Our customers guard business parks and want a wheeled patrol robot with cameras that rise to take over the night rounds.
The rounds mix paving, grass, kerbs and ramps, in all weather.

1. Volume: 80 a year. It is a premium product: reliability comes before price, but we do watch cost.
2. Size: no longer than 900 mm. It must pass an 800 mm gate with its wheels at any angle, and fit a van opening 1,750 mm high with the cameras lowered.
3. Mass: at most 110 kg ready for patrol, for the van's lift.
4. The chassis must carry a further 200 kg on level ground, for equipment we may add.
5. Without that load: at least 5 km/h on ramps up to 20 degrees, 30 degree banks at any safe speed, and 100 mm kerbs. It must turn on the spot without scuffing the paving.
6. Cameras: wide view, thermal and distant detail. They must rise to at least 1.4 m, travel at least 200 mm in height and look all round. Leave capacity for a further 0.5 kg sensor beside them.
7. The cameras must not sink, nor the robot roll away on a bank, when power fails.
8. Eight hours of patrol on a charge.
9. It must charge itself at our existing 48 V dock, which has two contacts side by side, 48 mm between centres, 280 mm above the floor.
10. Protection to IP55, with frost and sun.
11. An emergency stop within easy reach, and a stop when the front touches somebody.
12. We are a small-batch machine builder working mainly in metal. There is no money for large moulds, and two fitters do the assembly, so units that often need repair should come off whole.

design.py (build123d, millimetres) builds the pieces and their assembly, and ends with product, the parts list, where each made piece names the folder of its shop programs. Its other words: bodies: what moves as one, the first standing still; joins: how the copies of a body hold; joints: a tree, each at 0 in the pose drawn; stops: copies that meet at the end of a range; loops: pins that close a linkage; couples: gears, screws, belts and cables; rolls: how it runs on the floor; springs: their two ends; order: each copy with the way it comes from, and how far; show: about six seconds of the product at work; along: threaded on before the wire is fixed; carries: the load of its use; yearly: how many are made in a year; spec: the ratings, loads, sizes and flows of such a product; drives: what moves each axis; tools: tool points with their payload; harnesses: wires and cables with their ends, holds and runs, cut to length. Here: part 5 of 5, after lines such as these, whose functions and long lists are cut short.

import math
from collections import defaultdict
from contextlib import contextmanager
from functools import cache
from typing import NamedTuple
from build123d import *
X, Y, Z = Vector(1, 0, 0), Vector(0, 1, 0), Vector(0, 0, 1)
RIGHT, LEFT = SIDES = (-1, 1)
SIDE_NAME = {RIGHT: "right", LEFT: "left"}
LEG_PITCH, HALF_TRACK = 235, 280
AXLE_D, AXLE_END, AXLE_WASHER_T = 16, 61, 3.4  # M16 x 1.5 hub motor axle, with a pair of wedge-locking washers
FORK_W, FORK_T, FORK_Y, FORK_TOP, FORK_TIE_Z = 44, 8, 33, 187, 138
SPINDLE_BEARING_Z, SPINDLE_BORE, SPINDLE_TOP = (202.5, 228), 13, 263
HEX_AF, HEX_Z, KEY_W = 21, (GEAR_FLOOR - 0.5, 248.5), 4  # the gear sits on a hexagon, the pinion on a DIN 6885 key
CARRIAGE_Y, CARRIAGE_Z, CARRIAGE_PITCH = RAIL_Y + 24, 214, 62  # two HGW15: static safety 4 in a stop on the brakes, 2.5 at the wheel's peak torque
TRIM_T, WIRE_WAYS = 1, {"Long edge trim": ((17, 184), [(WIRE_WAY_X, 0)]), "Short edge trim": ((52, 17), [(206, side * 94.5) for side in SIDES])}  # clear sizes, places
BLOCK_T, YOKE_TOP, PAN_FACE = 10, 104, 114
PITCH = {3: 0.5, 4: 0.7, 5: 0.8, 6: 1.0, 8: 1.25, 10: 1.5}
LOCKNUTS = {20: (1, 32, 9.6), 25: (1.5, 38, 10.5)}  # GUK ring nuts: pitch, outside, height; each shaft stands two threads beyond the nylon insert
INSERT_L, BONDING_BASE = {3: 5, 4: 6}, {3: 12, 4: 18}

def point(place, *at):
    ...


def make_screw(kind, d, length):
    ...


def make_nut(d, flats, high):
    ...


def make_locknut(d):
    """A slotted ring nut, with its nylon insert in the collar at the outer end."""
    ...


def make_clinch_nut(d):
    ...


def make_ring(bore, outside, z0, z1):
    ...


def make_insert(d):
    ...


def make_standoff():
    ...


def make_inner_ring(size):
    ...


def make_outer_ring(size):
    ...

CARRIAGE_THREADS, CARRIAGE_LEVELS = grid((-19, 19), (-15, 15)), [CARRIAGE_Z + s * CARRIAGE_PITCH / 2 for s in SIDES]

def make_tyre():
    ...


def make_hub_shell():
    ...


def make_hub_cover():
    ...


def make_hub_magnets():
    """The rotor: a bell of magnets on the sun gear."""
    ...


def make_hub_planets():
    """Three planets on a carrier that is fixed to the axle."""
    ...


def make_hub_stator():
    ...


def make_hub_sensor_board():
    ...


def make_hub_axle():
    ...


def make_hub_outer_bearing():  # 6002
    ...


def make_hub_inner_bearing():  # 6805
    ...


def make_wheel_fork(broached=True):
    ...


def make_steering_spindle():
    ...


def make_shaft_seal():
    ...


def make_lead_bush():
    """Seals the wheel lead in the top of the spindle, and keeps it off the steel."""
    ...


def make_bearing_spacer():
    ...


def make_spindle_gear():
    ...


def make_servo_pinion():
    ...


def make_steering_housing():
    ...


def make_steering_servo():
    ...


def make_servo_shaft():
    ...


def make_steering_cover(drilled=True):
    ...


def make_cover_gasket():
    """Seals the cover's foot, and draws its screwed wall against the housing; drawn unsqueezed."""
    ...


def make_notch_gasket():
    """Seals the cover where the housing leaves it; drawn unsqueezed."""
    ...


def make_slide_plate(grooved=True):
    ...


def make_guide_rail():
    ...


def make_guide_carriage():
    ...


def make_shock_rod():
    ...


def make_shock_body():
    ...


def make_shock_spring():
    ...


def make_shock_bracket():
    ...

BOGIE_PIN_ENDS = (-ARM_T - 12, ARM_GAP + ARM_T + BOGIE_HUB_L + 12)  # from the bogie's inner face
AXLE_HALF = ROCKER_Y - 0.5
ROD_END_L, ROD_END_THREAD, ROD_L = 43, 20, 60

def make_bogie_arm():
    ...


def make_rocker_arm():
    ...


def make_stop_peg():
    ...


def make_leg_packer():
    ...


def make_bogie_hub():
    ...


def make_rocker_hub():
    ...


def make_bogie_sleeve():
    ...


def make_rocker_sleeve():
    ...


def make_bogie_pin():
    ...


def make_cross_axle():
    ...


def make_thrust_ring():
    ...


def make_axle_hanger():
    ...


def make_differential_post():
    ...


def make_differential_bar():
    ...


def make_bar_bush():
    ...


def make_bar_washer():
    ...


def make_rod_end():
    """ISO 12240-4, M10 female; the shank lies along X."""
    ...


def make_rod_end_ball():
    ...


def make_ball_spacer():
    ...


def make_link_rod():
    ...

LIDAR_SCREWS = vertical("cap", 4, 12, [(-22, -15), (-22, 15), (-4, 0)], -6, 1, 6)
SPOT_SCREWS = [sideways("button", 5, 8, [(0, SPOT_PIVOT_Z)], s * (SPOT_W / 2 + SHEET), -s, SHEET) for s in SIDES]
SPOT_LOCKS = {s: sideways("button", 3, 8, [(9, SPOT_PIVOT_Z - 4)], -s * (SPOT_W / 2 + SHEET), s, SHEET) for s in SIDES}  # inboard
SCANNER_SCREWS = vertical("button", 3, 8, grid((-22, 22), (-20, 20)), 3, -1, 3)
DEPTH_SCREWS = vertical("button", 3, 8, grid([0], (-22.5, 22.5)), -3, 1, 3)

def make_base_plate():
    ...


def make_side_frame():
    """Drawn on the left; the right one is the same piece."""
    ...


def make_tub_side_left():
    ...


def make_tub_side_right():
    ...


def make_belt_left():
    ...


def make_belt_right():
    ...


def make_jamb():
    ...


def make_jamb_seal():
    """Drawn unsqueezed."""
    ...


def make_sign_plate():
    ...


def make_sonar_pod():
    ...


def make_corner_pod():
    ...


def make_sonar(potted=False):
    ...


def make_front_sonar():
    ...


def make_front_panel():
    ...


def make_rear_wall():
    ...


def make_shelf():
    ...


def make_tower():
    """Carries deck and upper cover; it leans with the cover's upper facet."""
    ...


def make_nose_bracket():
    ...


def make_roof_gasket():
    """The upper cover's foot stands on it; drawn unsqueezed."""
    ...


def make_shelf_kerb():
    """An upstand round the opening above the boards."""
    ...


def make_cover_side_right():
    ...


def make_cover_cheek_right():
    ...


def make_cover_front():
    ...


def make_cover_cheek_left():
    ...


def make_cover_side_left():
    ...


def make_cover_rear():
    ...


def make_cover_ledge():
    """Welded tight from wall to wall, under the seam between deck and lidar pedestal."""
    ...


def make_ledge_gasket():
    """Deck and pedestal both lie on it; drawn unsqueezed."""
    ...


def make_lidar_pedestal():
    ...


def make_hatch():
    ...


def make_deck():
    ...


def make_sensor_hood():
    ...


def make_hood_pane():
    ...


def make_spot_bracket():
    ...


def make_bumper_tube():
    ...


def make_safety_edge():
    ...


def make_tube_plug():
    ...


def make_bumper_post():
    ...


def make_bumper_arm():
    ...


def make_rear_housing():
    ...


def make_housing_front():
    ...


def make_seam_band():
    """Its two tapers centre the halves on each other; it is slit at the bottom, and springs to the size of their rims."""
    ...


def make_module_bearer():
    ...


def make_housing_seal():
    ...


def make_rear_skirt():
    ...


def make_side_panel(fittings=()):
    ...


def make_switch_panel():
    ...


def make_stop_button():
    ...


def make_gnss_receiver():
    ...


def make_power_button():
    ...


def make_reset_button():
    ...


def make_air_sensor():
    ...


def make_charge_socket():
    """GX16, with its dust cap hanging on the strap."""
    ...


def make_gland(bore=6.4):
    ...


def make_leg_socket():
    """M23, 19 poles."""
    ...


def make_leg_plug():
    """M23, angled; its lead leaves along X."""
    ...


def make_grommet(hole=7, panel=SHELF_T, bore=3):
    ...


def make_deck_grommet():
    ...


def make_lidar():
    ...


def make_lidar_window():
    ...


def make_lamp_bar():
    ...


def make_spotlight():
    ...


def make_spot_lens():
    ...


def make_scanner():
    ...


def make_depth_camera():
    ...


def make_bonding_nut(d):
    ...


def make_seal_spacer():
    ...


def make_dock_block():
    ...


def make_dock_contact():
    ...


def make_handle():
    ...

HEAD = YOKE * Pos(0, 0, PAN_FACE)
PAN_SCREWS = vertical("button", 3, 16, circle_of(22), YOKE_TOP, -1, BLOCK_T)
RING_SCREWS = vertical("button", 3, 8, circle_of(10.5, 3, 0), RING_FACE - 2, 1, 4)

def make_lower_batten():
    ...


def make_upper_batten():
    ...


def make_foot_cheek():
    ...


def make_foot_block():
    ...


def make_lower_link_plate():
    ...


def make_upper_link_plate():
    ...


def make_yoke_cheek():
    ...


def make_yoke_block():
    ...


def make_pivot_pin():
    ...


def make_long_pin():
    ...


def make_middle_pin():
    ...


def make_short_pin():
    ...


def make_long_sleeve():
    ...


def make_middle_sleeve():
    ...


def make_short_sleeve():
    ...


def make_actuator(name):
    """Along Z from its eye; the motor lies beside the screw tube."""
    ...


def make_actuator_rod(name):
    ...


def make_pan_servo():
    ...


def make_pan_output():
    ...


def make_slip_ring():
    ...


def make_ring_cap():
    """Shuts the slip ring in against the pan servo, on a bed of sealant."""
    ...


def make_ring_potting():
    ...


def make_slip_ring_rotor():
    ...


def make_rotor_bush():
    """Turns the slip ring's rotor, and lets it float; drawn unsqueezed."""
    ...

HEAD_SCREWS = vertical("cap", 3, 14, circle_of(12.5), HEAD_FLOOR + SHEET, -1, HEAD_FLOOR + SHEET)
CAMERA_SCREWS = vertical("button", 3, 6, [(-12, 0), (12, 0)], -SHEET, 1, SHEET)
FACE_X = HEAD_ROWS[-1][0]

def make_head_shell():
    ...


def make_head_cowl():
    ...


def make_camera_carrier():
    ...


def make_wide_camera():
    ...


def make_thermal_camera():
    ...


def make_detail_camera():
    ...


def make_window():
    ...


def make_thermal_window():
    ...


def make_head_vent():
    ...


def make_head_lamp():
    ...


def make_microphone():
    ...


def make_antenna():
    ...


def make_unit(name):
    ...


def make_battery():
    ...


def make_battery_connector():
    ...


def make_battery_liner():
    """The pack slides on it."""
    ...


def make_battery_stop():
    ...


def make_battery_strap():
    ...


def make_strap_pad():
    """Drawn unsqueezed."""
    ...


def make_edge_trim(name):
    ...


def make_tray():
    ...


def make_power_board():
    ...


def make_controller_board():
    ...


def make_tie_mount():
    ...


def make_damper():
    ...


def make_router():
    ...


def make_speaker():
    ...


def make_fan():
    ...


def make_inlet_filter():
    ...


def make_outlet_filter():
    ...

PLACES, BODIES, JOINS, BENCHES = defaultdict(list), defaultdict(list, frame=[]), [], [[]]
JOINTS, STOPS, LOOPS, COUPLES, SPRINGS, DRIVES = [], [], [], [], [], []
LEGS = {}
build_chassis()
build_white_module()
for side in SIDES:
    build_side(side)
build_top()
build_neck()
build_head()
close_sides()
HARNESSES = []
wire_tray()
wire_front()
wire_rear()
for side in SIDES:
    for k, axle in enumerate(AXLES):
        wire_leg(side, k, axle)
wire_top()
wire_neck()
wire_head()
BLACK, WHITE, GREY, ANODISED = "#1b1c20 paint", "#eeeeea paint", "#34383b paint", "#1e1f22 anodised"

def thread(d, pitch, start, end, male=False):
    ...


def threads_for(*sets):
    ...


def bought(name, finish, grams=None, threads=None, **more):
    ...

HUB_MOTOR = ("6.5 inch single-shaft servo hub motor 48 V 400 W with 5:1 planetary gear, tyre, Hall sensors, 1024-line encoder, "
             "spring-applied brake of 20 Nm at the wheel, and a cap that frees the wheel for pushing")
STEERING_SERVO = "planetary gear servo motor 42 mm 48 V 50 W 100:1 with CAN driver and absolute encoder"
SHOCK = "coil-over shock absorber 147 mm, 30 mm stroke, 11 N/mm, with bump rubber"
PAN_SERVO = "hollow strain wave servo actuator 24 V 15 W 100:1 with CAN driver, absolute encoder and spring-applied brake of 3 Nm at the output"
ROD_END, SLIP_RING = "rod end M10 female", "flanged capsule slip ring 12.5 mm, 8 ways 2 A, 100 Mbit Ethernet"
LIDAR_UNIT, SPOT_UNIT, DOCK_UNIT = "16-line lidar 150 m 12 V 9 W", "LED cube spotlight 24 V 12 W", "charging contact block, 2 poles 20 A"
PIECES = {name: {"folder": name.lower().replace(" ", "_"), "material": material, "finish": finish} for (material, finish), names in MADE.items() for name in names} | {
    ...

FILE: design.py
    **{f"Locknut M{d}": bought(f"self-locking ring nut GUK M{d}x{pitch} with nylon insert", "black zinc steel", grams, [thread(d, pitch, 0, high)])
       for (d, (pitch, _, high)), grams in zip(LOCKNUTS.items(), (25, 37))},
    "Panel nut M12": bought("panel nut M12x1.5", "black plastic", 2, [thread(12, 1.5, 0, 4)]),
    "Panel nut M16": bought("panel nut M16x1", "nickel", 3, [thread(16, 1, 0, 3)]),
    "Panel nut M20": bought("panel nut M20x1.5", "nickel", 5, [thread(20, 1.5, 0, 4)]),
    "Panel nut M22": bought("panel nut M22x1", "nickel", 5, [thread(22, 1, 0, 4)]),
    "Panel nut SMA": bought("panel nut 1/4-36", "brass", None, [thread(6.35, 0.706, 0, 2)]),
    **{f"Bonding nut M{d}": bought(f"bonding nut M{d}, base {base} mm", "stainless steel", None, [thread(d, PITCH[d], 0, 1.5 * d)]) for d, base in BONDING_BASE.items()},
    "Seal spacer": bought("plain spacer 4.3x8x4", "stainless steel"),
    "Bar bush": bought("flanged sintered bronze bush 16x20x22", "bronze", 20),
    "Bar washer": bought("large washer ISO 7093 M8", "stainless steel", 6),
    "Rod end": bought(ROD_END, "black zinc steel", 60, [thread(10, 1.5, (ROD_END_L, 0, 0), (ROD_END_L - ROD_END_THREAD, 0, 0))]),
    "Rod end ball": bought(ROD_END, "steel", 16),
    "Hub axle": bought(HUB_MOTOR, "steel", 185, [thread(AXLE_D, 1.5, FORK_Y + FORK_T + 1, AXLE_END, True)]),
    "Hub stator": bought(HUB_MOTOR, "copper", 1000),  # with the brake
    "Hub sensor board": bought(HUB_MOTOR, "green plastic", 10),
    "Hub shell": bought(HUB_MOTOR, BLACK, 560),  # with the ring gear
    "Hub magnets": bought(HUB_MOTOR, "steel", 330),
    "Hub planets": bought(HUB_MOTOR, "steel", 210),
    "Hub cover": bought(HUB_MOTOR, BLACK, 150),
    "Hub outer bearing": bought(HUB_MOTOR, "steel", 30),
    "Hub inner bearing": bought(HUB_MOTOR, "steel", 37),
    "Tyre": bought(HUB_MOTOR, "#38393b rubber", 630, material="rubber"),
    "Steering servo": bought(STEERING_SERVO, "black paint", 520),
    "Servo shaft": bought(STEERING_SERVO, "steel", 30),
    "Guide rail": bought("linear guide rail HGR15 x 156, black chromed against rust", "blackened steel", 226),
    "Guide carriage": bought("linear guide ball carriage HGW15CC, static rating 17 kN, black chromed, sealed", "blackened steel", 170,
                             [thread(5, 0.8, (x, CARRIAGE_Y, z), (x, CARRIAGE_Y - 11, z)) for x, z in CARRIAGE_THREADS]),
    "Shock rod": bought(SHOCK, ANODISED, 30),
    "Shock body": bought(SHOCK, ANODISED, 45),
    "Shock spring": bought(SHOCK, "#3a3a3e paint", 35, material="spring steel"),
    "Battery": bought("lithium battery pack 48 V 35 Ah with 50 A 58 V main fuse, protection board (BMS), thermistor, CAN fuel gauge and drawer socket", "#27508f plastic", 13000),
    "Battery connector": bought("floating drawer connector, 2 poles 60 A and 4 signal poles, with leads", "black plastic", 30),
    **{name: bought(f"edge grommet EPDM for a {size[0] + 2 * TRIM_T}x{size[1] + 2 * TRIM_T} slot in 3 mm sheet", "black rubber", material="rubber EPDM") for name, (size, _) in WIRE_WAYS.items()},
    "Contactor": bought("sealed DC contactor 48 V 100 A with mirror contact, coil 24 V with diode", "black plastic", 200),
    "Converter": bought("DC-DC converter 420 W, 48 V to 24 V 15 A and 12 V 5 A", "aluminium", 560),
    "Wheel driver": bought("dual hub servo driver 48 V 2 x 15 A, 30 A peak, CAN, with supply current limit, quick-stop input with ramp, safe torque off, "
                           "braking clamp and two brake outputs", "#2a2d33 paint", 430),
    "Computer": bought("fanless computer with graphics processor and audio amplifier 24 V 90 W", "aluminium", 2400),
    "Safety relay": bought("two-channel safety relay 24 V with edge input, reset, one instant output and two that open 1.5 s later", "#e0b818 plastic", 180),
    "Inertial unit": bought("inertial measuring unit 5 V, CAN", "#c0501e paint", 30),
    "Router": bought("4G and Wi-Fi router module 12 V 5 W with four Ethernet ports, audio input and lamp outputs", "aluminium", 60),
    "Damper": bought("rubber mounting washer 4.5x14x5 with steel sleeve", "black rubber", 1, material="rubber"),
    "Gland": bought("cable gland M12x1.5 for 4 to 6.5 mm", "black plastic", 4, [thread(12, 1.5, 0, -9, True)]),
    "Small gland": bought("cable gland M12x1.5 for 2 to 4 mm", "black plastic", 4, [thread(12, 1.5, 0, -9, True)]),
    "Wide gland": bought("cable gland M12x1.5 for 5 to 8 mm", "black plastic", 4, [thread(12, 1.5, 0, -9, True)]),
    "Leg socket": bought("M23 panel socket IP67, 16 signal and 3 power poles, with leads", "black zinc steel", 35, [thread(20, 1.5, 0, -10, True), thread(23, 1, 3, 12, True)]),
    "Leg plug": bought("M23 angled cable plug IP67 with coupling nut, 16 signal and 3 power poles", "black plastic", 45, [thread(23, 1, 3, 12)]),

    "Grommet": bought("membrane grommet EPDM for a 7 mm hole", "black rubber", 1, material="rubber EPDM"),
    "Deck grommet": bought("membrane grommet EPDM for an 11 mm hole", "black rubber", 1, material="rubber EPDM"),
    "Tie mount": bought("self-adhesive cable tie mount 14x14", "black plastic", 0.5, material="PA6"),
    "Sonar": bought("ultrasonic sensor 5 V, 2 m, flanged, white", "white plastic", 15),
    "Front sonar": bought("ultrasonic sensor 5 V, 2 m, flanged, black, with potted lead", "black plastic", 15),
    "Tube plug": bought("ribbed tube plug 25x25", "black plastic", 4),
    "Safety edge": bought("self-adhesive rubber safety contact edge 24x18", "#2c2d30 rubber", 246, material="rubber EPDM"),
    "Depth camera": bought("stereo depth camera USB 5 V 3 W", "dark grey paint", 75, threads_for(DEPTH_SCREWS)),
    "Scanner": bought("forward-looking solid-state 12 m avoidance lidar, 70 x 50 degrees, USB 5 V 2 W", "#2c2d30 plastic", 130, threads_for(SCANNER_SCREWS)),
    "Lidar": bought(LIDAR_UNIT, "aluminium", 800, threads_for(LIDAR_SCREWS)),
    "Lidar window": bought(LIDAR_UNIT, "#17454f plastic", 100),
    "Spotlight": bought(SPOT_UNIT, BLACK, 300, threads_for(*SPOT_SCREWS, *SPOT_LOCKS.values())),
    "Spot lens": bought(SPOT_UNIT, "#e8ecee plastic", 15),
    "Lamp bar": bought("six-LED warning lamp bar 24 V 6 W", "#c9ccc8 plastic", 70),
    "Head lamp": bought("red LED panel lamp 22 mm 12 V 1 W", "#d8141c plastic", 25, [thread(22, 1, 0, -14, True)]),
    "Stop button": bought("emergency stop button 22 mm, two NC contacts", "#d8141c plastic", 40, [thread(22, 1, 0, -32, True)]),
    "Power button": bought("push button 16 mm, latching", "stainless steel", 15, [thread(16, 1, 0, -24, True)]),
    "Reset button": bought("push button 16 mm, momentary", "stainless steel", 15, [thread(16, 1, 0, -24, True)]),
    "Charge socket": bought("GX16 panel socket 2 poles 10 A with dust cap", "#2c2d30 plastic", 20, [thread(16, 1, 0, -16, True)]),
    "Air sensor": bought("smoke, temperature, humidity and rain sensor 5 V, serial", "white plastic", 25, [thread(16, 1, 0, -22, True)]),
    "Gnss receiver": bought("satellite receiver puck 5 V", "black plastic", 45, [thread(12, 1.5, 0, -14, True)]),
    "Antenna": bought("4G whip antenna with bulkhead and coaxial lead", "white plastic", 22, [thread(6.35, 0.706, 0, -9, True)]),
    "Microphone": bought("sealed microphone capsule, flanged", "black plastic", 6),
    "Speaker": bought("waterproof speaker 48 mm 8 ohm 5 W", "black plastic", 60),
    "Fan": bought("fan 80x80x25 24 V 3.6 W, 25 l/s, 80 Pa", "black plastic", 85, material="PBT-GF30"),
    "Inlet filter": bought("vent grille 242x78 with water-repellent filter mat", "white plastic", 35, material="ASA"),
    "Outlet filter": bought("self-adhesive vent grille 108x28 with water-repellent filter mat", "black plastic", 6, material="ASA"),
    "Dock block": bought(DOCK_UNIT, "black plastic", 50),
    "Dock plus contact": bought(DOCK_UNIT, "copper", 45),
    "Dock minus contact": bought(DOCK_UNIT, "copper", 45),
    "Handle": bought("steel bow handle 42 mm with rosettes, screwed from the front", "black paint", 30),
    "Pan servo": bought(PAN_SERVO, ANODISED, 230, threads_for(PAN_SCREWS, RING_SCREWS)),
    "Pan output": bought(PAN_SERVO, ANODISED, 60, threads_for(HEAD_SCREWS.moved(Pos(0, 0, PAN_FACE)))),
    "Slip ring": bought(SLIP_RING, "black plastic", 8),
    "Slip ring rotor": bought(SLIP_RING, "black plastic", 1),
    "Ring potting": bought("polyurethane potting resin", "black plastic", 0.5, material="resin"),
    "Wide camera": bought("night camera module 150 degrees 1080p 12 V 2 W", "black plastic", 70, threads_for(CAMERA_SCREWS)),
    "Thermal camera": bought("thermal camera module 384x288 12 V 2 W", "black plastic", 90, threads_for(CAMERA_SCREWS)),
    "Detail camera": bought("camera module 16 mm 1080p 12 V 2 W", "black plastic", 90, threads_for(CAMERA_SCREWS)),
    "Head vent": bought("self-adhesive membrane vent 14 mm IP67 on a polyester backing, 0.9 l/min at 7 kPa", "white plastic", 0.1, material="PET"),
    "Window": bought("glass window 28x1.5", "clear", 2, material="glass"),
    "Thermal window": bought("germanium window 28x1.5", "dark grey paint", 5, material="glass"),
}
# Threads that the lathe cuts: diameter, pitch, free end, run-out
TURNED_THREADS = {"Steering spindle": [(20, 1, SPINDLE_TOP, HEX_Z[1] + 1.5)], "Bogie pin": [(20, 1, end, end - s * 14) for s, end in zip(SIDES, BOGIE_PIN_ENDS)],
                  "Cross axle": [(25, 1.5, s * AXLE_HALF, s * (AXLE_HALF - 16.5)) for s in SIDES]}
for name, cut in TURNED_THREADS.items():
    PIECES[name]["threads"] = [thread(*t, True) for t in cut]


def copies(piece, shape):
    return [place * shape for place in PLACES[piece]]


def steered(front, rear):
    """Steering angles: front and rear give the angle on the right and on the left."""
    return {f"{SIDE_NAME[s]} {which} steering": angles[s > 0] for s in SIDES for which, angles in (("front", front), ("rear", rear))}


SPOT_TURN = round(math.degrees(math.atan(LEG_PITCH / HALF_TRACK)))


def from_the_base(joints, body="frame"):
    return [k for j in joints if j["on"] == body for k in (j, *from_the_base(joints, j["moves"]))]


if __name__ == "__main__":
    assembly = Compound(children=[
        *copies("Base plate", make_base_plate()),  # Base plate
        *copies("Cross axle", make_cross_axle()),  # Cross axle
        *copies("Axle hanger", make_axle_hanger()),  # Axle hanger
        *copies("Differential post", make_differential_post()),  # Differential post
        *copies("Differential bar", make_differential_bar()),  # Differential bar
        *copies("Side frame", make_side_frame()),  # Side frame
        *copies("Battery liner", make_battery_liner()),  # Battery liner
        *copies("Strap pad", make_strap_pad()),  # Strap pad
        *copies("Jamb", make_jamb()),  # Jamb
        *copies("Jamb seal", make_jamb_seal()),  # Jamb seal
        *copies("Cover ledge", make_cover_ledge()),  # Cover ledge
        *copies("Ledge gasket", make_ledge_gasket()),  # Ledge gasket
        *copies("Module bearer", make_module_bearer()),  # Module bearer
        *copies("Seam band", make_seam_band()),  # Seam band
        *copies("Ring cap", make_ring_cap()),  # Ring cap
        *copies("Battery strap", make_battery_strap()),  # Battery strap
        *copies("Rear wall", make_rear_wall()),  # Rear wall
        *copies("Housing seal", make_housing_seal()),  # Housing seal
        *copies("Tray", make_tray()),  # Tray
        *copies("Power board", make_power_board()),  # Power board
        *copies("Controller board", make_controller_board()),  # Controller board
        *copies("Tub side right", make_tub_side_right()),  # Tub side right
        *copies("Tub side left", make_tub_side_left()),  # Tub side left
        *copies("Front panel", make_front_panel()),  # Front panel
        *copies("Sensor hood", make_sensor_hood()),  # Sensor hood
        *copies("Hood pane", make_hood_pane()),  # Hood pane
        *copies("Bumper tube", make_bumper_tube()),  # Bumper tube
        *copies("Bumper arm", make_bumper_arm()),  # Bumper arm
        *copies("Bumper post", make_bumper_post()),  # Bumper post
        *copies("Rear housing", make_rear_housing()),  # Rear housing
        *copies("Rear skirt", make_rear_skirt()),  # Rear skirt
        *copies("Housing front", make_housing_front()),  # Housing front
        *copies("Thrust ring", make_thrust_ring()),  # Thrust ring
        *copies("Rocker arm", make_rocker_arm()),  # Rocker arm
        *copies("Stop peg", make_stop_peg()),  # Stop peg
        *copies("Rocker hub", make_rocker_hub()),  # Rocker hub
        *copies("Rocker sleeve", make_rocker_sleeve()),  # Rocker sleeve
        *copies("Bogie pin", make_bogie_pin()),  # Bogie pin
        *copies("Leg packer", make_leg_packer()),  # Leg packer
        *copies("Shock bracket", make_shock_bracket()),  # Shock bracket
        *copies("Steering housing", make_steering_housing()),  # Steering housing
        *copies("Bearing spacer", make_bearing_spacer()),  # Bearing spacer
        *copies("Steering spindle", make_steering_spindle()),  # Steering spindle
        *copies("Spindle gear", make_spindle_gear()),  # Spindle gear
        *copies("Servo pinion", make_servo_pinion()),  # Servo pinion
        *copies("Wheel fork", make_wheel_fork()),  # Wheel fork
        *copies("Slide plate", make_slide_plate()),  # Slide plate
        *copies("Cover gasket", make_cover_gasket()),  # Cover gasket
        *copies("Notch gasket", make_notch_gasket()),  # Notch gasket
        *copies("Roof gasket", make_roof_gasket()),  # Roof gasket
        *copies("Shelf kerb", make_shelf_kerb()),  # Shelf kerb
        *copies("Battery stop", make_battery_stop()),  # Battery stop
        *copies("Steering cover", make_steering_cover()),  # Steering cover
        *copies("Bogie arm", make_bogie_arm()),  # Bogie arm
        *copies("Bogie hub", make_bogie_hub()),  # Bogie hub
        *copies("Bogie sleeve", make_bogie_sleeve()),  # Bogie sleeve
        *copies("Shelf", make_shelf()),  # Shelf
        *copies("Nose bracket", make_nose_bracket()),  # Nose bracket
        *copies("Tower", make_tower()),  # Tower
        *copies("Cover side right", make_cover_side_right()),  # Cover side right
        *copies("Cover cheek right", make_cover_cheek_right()),  # Cover cheek right
        *copies("Cover front", make_cover_front()),  # Cover front
        *copies("Cover cheek left", make_cover_cheek_left()),  # Cover cheek left
        *copies("Cover side left", make_cover_side_left()),  # Cover side left
        *copies("Cover rear", make_cover_rear()),  # Cover rear
        *copies("Lidar pedestal", make_lidar_pedestal()),  # Lidar pedestal
        *copies("Hatch", make_hatch()),  # Hatch
        *copies("Spot bracket", make_spot_bracket()),  # Spot bracket
        *copies("Lower link plate", make_lower_link_plate()),  # Lower link plate
        *copies("Pivot pin", make_pivot_pin()),  # Pivot pin
        *copies("Foot cheek", make_foot_cheek()),  # Foot cheek
        *copies("Upper link plate", make_upper_link_plate()),  # Upper link plate
        *copies("Yoke cheek", make_yoke_cheek()),  # Yoke cheek
        *copies("Foot block", make_foot_block()),  # Foot block
        *copies("Yoke block", make_yoke_block()),  # Yoke block
        *copies("Long pin", make_long_pin()),  # Long pin
        *copies("Lower batten", make_lower_batten()),  # Lower batten
        *copies("Upper batten", make_upper_batten()),  # Upper batten
        *copies("Middle pin", make_middle_pin()),  # Middle pin
        *copies("Middle sleeve", make_middle_sleeve()),  # Middle sleeve
        *copies("Long sleeve", make_long_sleeve()),  # Long sleeve
        *copies("Short pin", make_short_pin()),  # Short pin
        *copies("Short sleeve", make_short_sleeve()),  # Short sleeve
        *copies("Deck", make_deck()),  # Deck
        *copies("Head shell", make_head_shell()),  # Head shell
        *copies("Camera carrier", make_camera_carrier()),  # Camera carrier
        *copies("Head cowl", make_head_cowl()),  # Head cowl
        *copies("Belt right", make_belt_right()),  # Belt right
        *copies("Sign plate", make_sign_plate()),  # Sign plate
        *copies("Sonar pod", make_sonar_pod()),  # Sonar pod
        *copies("Corner pod", make_corner_pod()),  # Corner pod
        *copies("Belt left", make_belt_left()),  # Belt left
        *copies("Switch panel", make_switch_panel()),  # Switch panel
        *copies("Side panel", make_side_panel()),  # Side panel
        *copies("Bar bush", make_bar_bush()),  # Bar bush
        *copies("Bar washer", make_bar_washer()),  # Bar washer
        *copies("Tie mount", make_tie_mount()),  # Tie mount
        *copies("Contactor", make_unit("Contactor")),  # Contactor
        *copies("Converter", make_unit("Converter")),  # Converter
        *copies("Battery", make_battery()),  # Battery
        *copies("Battery connector", make_battery_connector()),  # Battery connector
        *copies("Long edge trim", make_edge_trim("Long edge trim")),  # Long edge trim
        *copies("Short edge trim", make_edge_trim("Short edge trim")),  # Short edge trim
        *copies("Clinch nut M6", make_clinch_nut(6)),  # Clinch nut M6
        *copies("Seal spacer", make_seal_spacer()),  # Seal spacer
        *copies("Clinch nut M4", make_clinch_nut(4)),  # Clinch nut M4
        *copies("Standoff", make_standoff()),  # Standoff
        *copies("Damper", make_damper()),  # Damper
        *copies("Wheel driver", make_unit("Wheel driver")),  # Wheel driver
        *copies("Safety relay", make_unit("Safety relay")),  # Safety relay
        *copies("Inertial unit", make_unit("Inertial unit")),  # Inertial unit
        *copies("Computer", make_unit("Computer")),  # Computer
        *copies("Gland", make_gland()),  # Gland
        *copies("Panel nut M12", make_nut(12, 16, 4)),  # Panel nut M12
        *copies("Small gland", make_gland(3)),  # Small gland
        *copies("Insert M4", make_insert(4)),  # Insert M4
        *copies("Depth camera", make_depth_camera()),  # Depth camera
        *copies("Scanner", make_scanner()),  # Scanner
        *copies("Front sonar", make_front_sonar()),  # Front sonar
        *copies("Tube plug", make_tube_plug()),  # Tube plug
        *copies("Safety edge", make_safety_edge()),  # Safety edge
        *copies("Bonding nut M3", make_bonding_nut(3)),  # Bonding nut M3
        *copies("Insert M3", make_insert(3)),  # Insert M3
        *copies("Dock block", make_dock_block()),  # Dock block
        *copies("Dock plus contact", make_dock_contact()),  # Dock plus contact
        *copies("Dock minus contact", make_dock_contact()),  # Dock minus contact
        *copies("Handle", make_handle()),  # Handle
        *copies("Speaker", make_speaker()),  # Speaker
        *copies("Fan", make_fan()),  # Fan
        *copies("Sonar", make_sonar()),  # Sonar
        *copies("Air sensor", make_air_sensor()),  # Air sensor
        *copies("Panel nut M16", make_nut(16, 19, 3)),  # Panel nut M16
        *copies("Bonding nut M4", make_bonding_nut(4)),  # Bonding nut M4
        *copies("Bearing 3005 outer", make_outer_ring("3005")),  # Bearing 3005 outer
        *copies("Bearing 3005 inner", make_inner_ring("3005")),  # Bearing 3005 inner
        *copies("Locknut M20", make_locknut(20)),  # Locknut M20
        *copies("Bearing 32905 outer", make_outer_ring("32905")),  # Bearing 32905 outer
        *copies("Bearing 32905 inner", make_inner_ring("32905")),  # Bearing 32905 inner
        *copies("Shaft seal", make_shaft_seal()),  # Shaft seal
        *copies("Lead bush", make_lead_bush()),  # Lead bush
        *copies("Hub planets", make_hub_planets()),  # Hub planets
        *copies("Ball spacer", make_ball_spacer()),  # Ball spacer
        *copies("Leg socket", make_leg_socket()),  # Leg socket
        *copies("Leg plug", make_leg_plug()),  # Leg plug
        *copies("Inlet filter", make_inlet_filter()),  # Inlet filter
        *copies("Outlet filter", make_outlet_filter()),  # Outlet filter
        *copies("Rotor bush", make_rotor_bush()),  # Rotor bush
        *copies("Steering servo", make_steering_servo()),  # Steering servo
        *copies("Servo shaft", make_servo_shaft()),  # Servo shaft
        *copies("Hub axle", make_hub_axle()),  # Hub axle
        *copies("Hub stator", make_hub_stator()),  # Hub stator
        *copies("Hub sensor board", make_hub_sensor_board()),  # Hub sensor board
        *copies("Hub shell", make_hub_shell()),  # Hub shell
        *copies("Hub magnets", make_hub_magnets()),  # Hub magnets
        *copies("Hub cover", make_hub_cover()),  # Hub cover
        *copies("Hub outer bearing", make_hub_outer_bearing()),  # Hub outer bearing
        *copies("Hub inner bearing", make_hub_inner_bearing()),  # Hub inner bearing
        *copies("Tyre", make_tyre()),  # Tyre
        *copies("Axle washer", make_ring(17, 25.4, 0, AXLE_WASHER_T)),  # Axle washer
        *copies("Axle nut", make_nut(16, 24, 14.8)),  # Axle nut
        *copies("Guide rail", make_guide_rail()),  # Guide rail
        *copies("Guide carriage", make_guide_carriage()),  # Guide carriage
        *copies("Shock rod", make_shock_rod()),  # Shock rod
        *copies("Shock body", make_shock_body()),  # Shock body
        *copies("Shock spring", make_shock_spring()),  # Shock spring
        *copies("Locknut M25", make_locknut(25)),  # Locknut M25
        *copies("Bearing 3004 outer", make_outer_ring("3004")),  # Bearing 3004 outer
        *copies("Bearing 3004 inner", make_inner_ring("3004")),  # Bearing 3004 inner
        *copies("Link rod", make_link_rod()),  # Link rod
        *copies("Jam nut", make_nut(10, 16, 5)),  # Jam nut
        *copies("Rod end", make_rod_end()),  # Rod end
        *copies("Rod end ball", make_rod_end_ball()),  # Rod end ball
        *copies("Clinch nut M3", make_clinch_nut(3)),  # Clinch nut M3
        *copies("Lamp bar", make_lamp_bar()),  # Lamp bar
        *copies("Lidar", make_lidar()),  # Lidar
        *copies("Lidar window", make_lidar_window()),  # Lidar window
        *copies("Grommet", make_grommet()),  # Grommet
        *copies("Spotlight", make_spotlight()),  # Spotlight
        *copies("Spot lens", make_spot_lens()),  # Spot lens
        *copies("Bearing F6801 outer", make_outer_ring("F6801")),  # Bearing F6801 outer
        *copies("Bearing F6801 inner", make_inner_ring("F6801")),  # Bearing F6801 inner
        *copies("Pan servo", make_pan_servo()),  # Pan servo
        *copies("Pan output", make_pan_output()),  # Pan output
        *copies("Slip ring", make_slip_ring()),  # Slip ring
        *copies("Slip ring rotor", make_slip_ring_rotor()),  # Slip ring rotor
        *copies("Ring potting", make_ring_potting()),  # Ring potting
        *copies("Foot actuator", make_actuator("foot")),  # Foot actuator
        *copies("Foot rod", make_actuator_rod("foot")),  # Foot rod
        *copies("Elbow actuator", make_actuator("elbow")),  # Elbow actuator
        *copies("Elbow rod", make_actuator_rod("elbow")),  # Elbow rod
        *copies("Tilt actuator", make_actuator("tilt")),  # Tilt actuator
        *copies("Tilt rod", make_actuator_rod("tilt")),  # Tilt rod
        *copies("Deck grommet", make_deck_grommet()),  # Deck grommet
        *copies("Stop button", make_stop_button()),  # Stop button
        *copies("Panel nut M22", make_nut(22, 26, 4)),  # Panel nut M22
        *copies("Gnss receiver", make_gnss_receiver()),  # Gnss receiver
        *copies("Head vent", make_head_vent()),  # Head vent
        *copies("Window", make_window()),  # Window
        *copies("Thermal window", make_thermal_window()),  # Thermal window
        *copies("Antenna", make_antenna()),  # Antenna
        *copies("Panel nut SMA", make_nut(6.35, 8, 2)),  # Panel nut SMA
        *copies("Head lamp", make_head_lamp()),  # Head lamp
        *copies("Microphone", make_microphone()),  # Microphone
        *copies("Wide camera", make_wide_camera()),  # Wide camera
        *copies("Thermal camera", make_thermal_camera()),  # Thermal camera
        *copies("Detail camera", make_detail_camera()),  # Detail camera
        *copies("Router", make_router()),  # Router
        *copies("Charge socket", make_charge_socket()),  # Charge socket
        *copies("Power button", make_power_button()),  # Power button
        *copies("Reset button", make_reset_button()),  # Reset button
        *copies("Wide gland", make_gland(8)),  # Wide gland
        *copies("Panel nut M20", make_nut(20, 24, 4)),  # Panel nut M20
        *copies("Nut M4", make_nut(4, 7, 3.2)),  # Nut M4
        *copies("Button screw M3x10", make_screw("button", 3, 10)),  # Button screw M3x10
        *copies("Button screw M3x16", make_screw("button", 3, 16)),  # Button screw M3x16
        *copies("Button screw M3x4", make_screw("button", 3, 4)),  # Button screw M3x4
        *copies("Button screw M3x6", make_screw("button", 3, 6)),  # Button screw M3x6
        *copies("Button screw M3x8", make_screw("button", 3, 8)),  # Button screw M3x8
        *copies("Button screw M4x10", make_screw("button", 4, 10)),  # Button screw M4x10
        *copies("Button screw M4x12", make_screw("button", 4, 12)),  # Button screw M4x12
        *copies("Button screw M4x14", make_screw("button", 4, 14)),  # Button screw M4x14
        *copies("Button screw M4x8", make_screw("button", 4, 8)),  # Button screw M4x8
        *copies("Button screw M4x35", make_screw("button", 4, 35)),  # Button screw M4x35
        *copies("Button screw M5x14", make_screw("button", 5, 14)),  # Button screw M5x14
        *copies("Button screw M5x16", make_screw("button", 5, 16)),  # Button screw M5x16
        *copies("Button screw M5x40", make_screw("button", 5, 40)),  # Button screw M5x40
        *copies("Button screw M5x8", make_screw("button", 5, 8)),  # Button screw M5x8
        *copies("Button screw M6x20", make_screw("button", 6, 20)),  # Button screw M6x20
        *copies("Button screw M6x25", make_screw("button", 6, 25)),  # Button screw M6x25
        *copies("Cap screw M3x10", make_screw("cap", 3, 10)),  # Cap screw M3x10
        *copies("Cap screw M3x14", make_screw("cap", 3, 14)),  # Cap screw M3x14
        *copies("Cap screw M4x12", make_screw("cap", 4, 12)),  # Cap screw M4x12
        *copies("Cap screw M4x16", make_screw("cap", 4, 16)),  # Cap screw M4x16
        *copies("Cap screw M4x20", make_screw("cap", 4, 20)),  # Cap screw M4x20
        *copies("Cap screw M5x16", make_screw("cap", 5, 16)),  # Cap screw M5x16
        *copies("Cap screw M6x14", make_screw("cap", 6, 14)),  # Cap screw M6x14
        *copies("Cap screw M6x16", make_screw("cap", 6, 16)),  # Cap screw M6x16
        *copies("Cap screw M6x25", make_screw("cap", 6, 25)),  # Cap screw M6x25
        *copies("Cap screw M6x40", make_screw("cap", 6, 40)),  # Cap screw M6x40
        *copies("Cap screw M8x16", make_screw("cap", 8, 16)),  # Cap screw M8x16
        *copies("Cap screw M10x30", make_screw("cap", 10, 30)),  # Cap screw M10x30
        *copies("Sunk screw M3x10", make_screw("sunk", 3, 10)),  # Sunk screw M3x10
        *copies("Sunk screw M4x12", make_screw("sunk", 4, 12)),  # Sunk screw M4x12
        *copies("Sunk screw M5x25", make_screw("sunk", 5, 25)),  # Sunk screw M5x25
        *copies("Sunk screw M6x20", make_screw("sunk", 6, 20)),  # Sunk screw M6x20
        *copies("Sunk screw M6x25", make_screw("sunk", 6, 25)),  # Sunk screw M6x25
        *copies("Tapping screw 2.9x9.5", make_screw("tapping", 2.9, 9.5)),  # Tapping screw 2.9x9.5
    ])

product = {
    "name": "Six-wheel security patrol robot",
    "yearly": 80,
    "pieces": PIECES,
    "bodies": dict(BODIES),
    "joins": JOINS,  # the sealant in the screwed seams holds nothing and is not listed
    "joints": from_the_base(JOINTS),
    "stops": STOPS,
    "loops": LOOPS,
    "couples": COUPLES,
    "springs": SPRINGS,
    "drives": DRIVES,
    "tools": [{"on": "Camera carrier-1", "at": point(HEAD, FACE_X, 0, 65), "payload_kg": 0.5}],  # room for a further sensor
    "rolls": {"along": X, "wheels": [[f"{leg['name']} wheel", leg["tyre"]] for leg in LEGS.values()]},
    "carries": [{"on": ["Base plate-1"], "newtons": 1960}],  # the chassis is rated for 200 kg
    "harnesses": HARNESSES,
    "order": BENCHES[0],
    "show": [
        {"move": {"roll": 500, "neck foot": -15, "neck elbow": -30, "head tilt": -15}, "seconds": 1.5},
        {"move": {"neck foot": 29, "neck elbow": 69, "head tilt": 40}, "seconds": 2},
        {"move": {"head pan": -100, "head tilt": 30}, "seconds": 1.2},
        {"move": {"head pan": 80, **steered((SPOT_TURN, -SPOT_TURN), (-SPOT_TURN, SPOT_TURN))}, "seconds": 1.5},
        {"move": {"head pan": 0, **{f"{leg['name']} steering": 90 for leg in LEGS.values()}}, "seconds": 1.2},
        {"move": {"neck foot": 0, "neck elbow": 0, "head tilt": 0, **{f"{leg['name']} steering": 0 for leg in LEGS.values()}}, "seconds": 1.6},
    ],
    "spec": {"grams": 85000, "size": [None, 660, 1660], "volts": 48, "watts": 200, "run_hours": 8, "ip": 55},
}
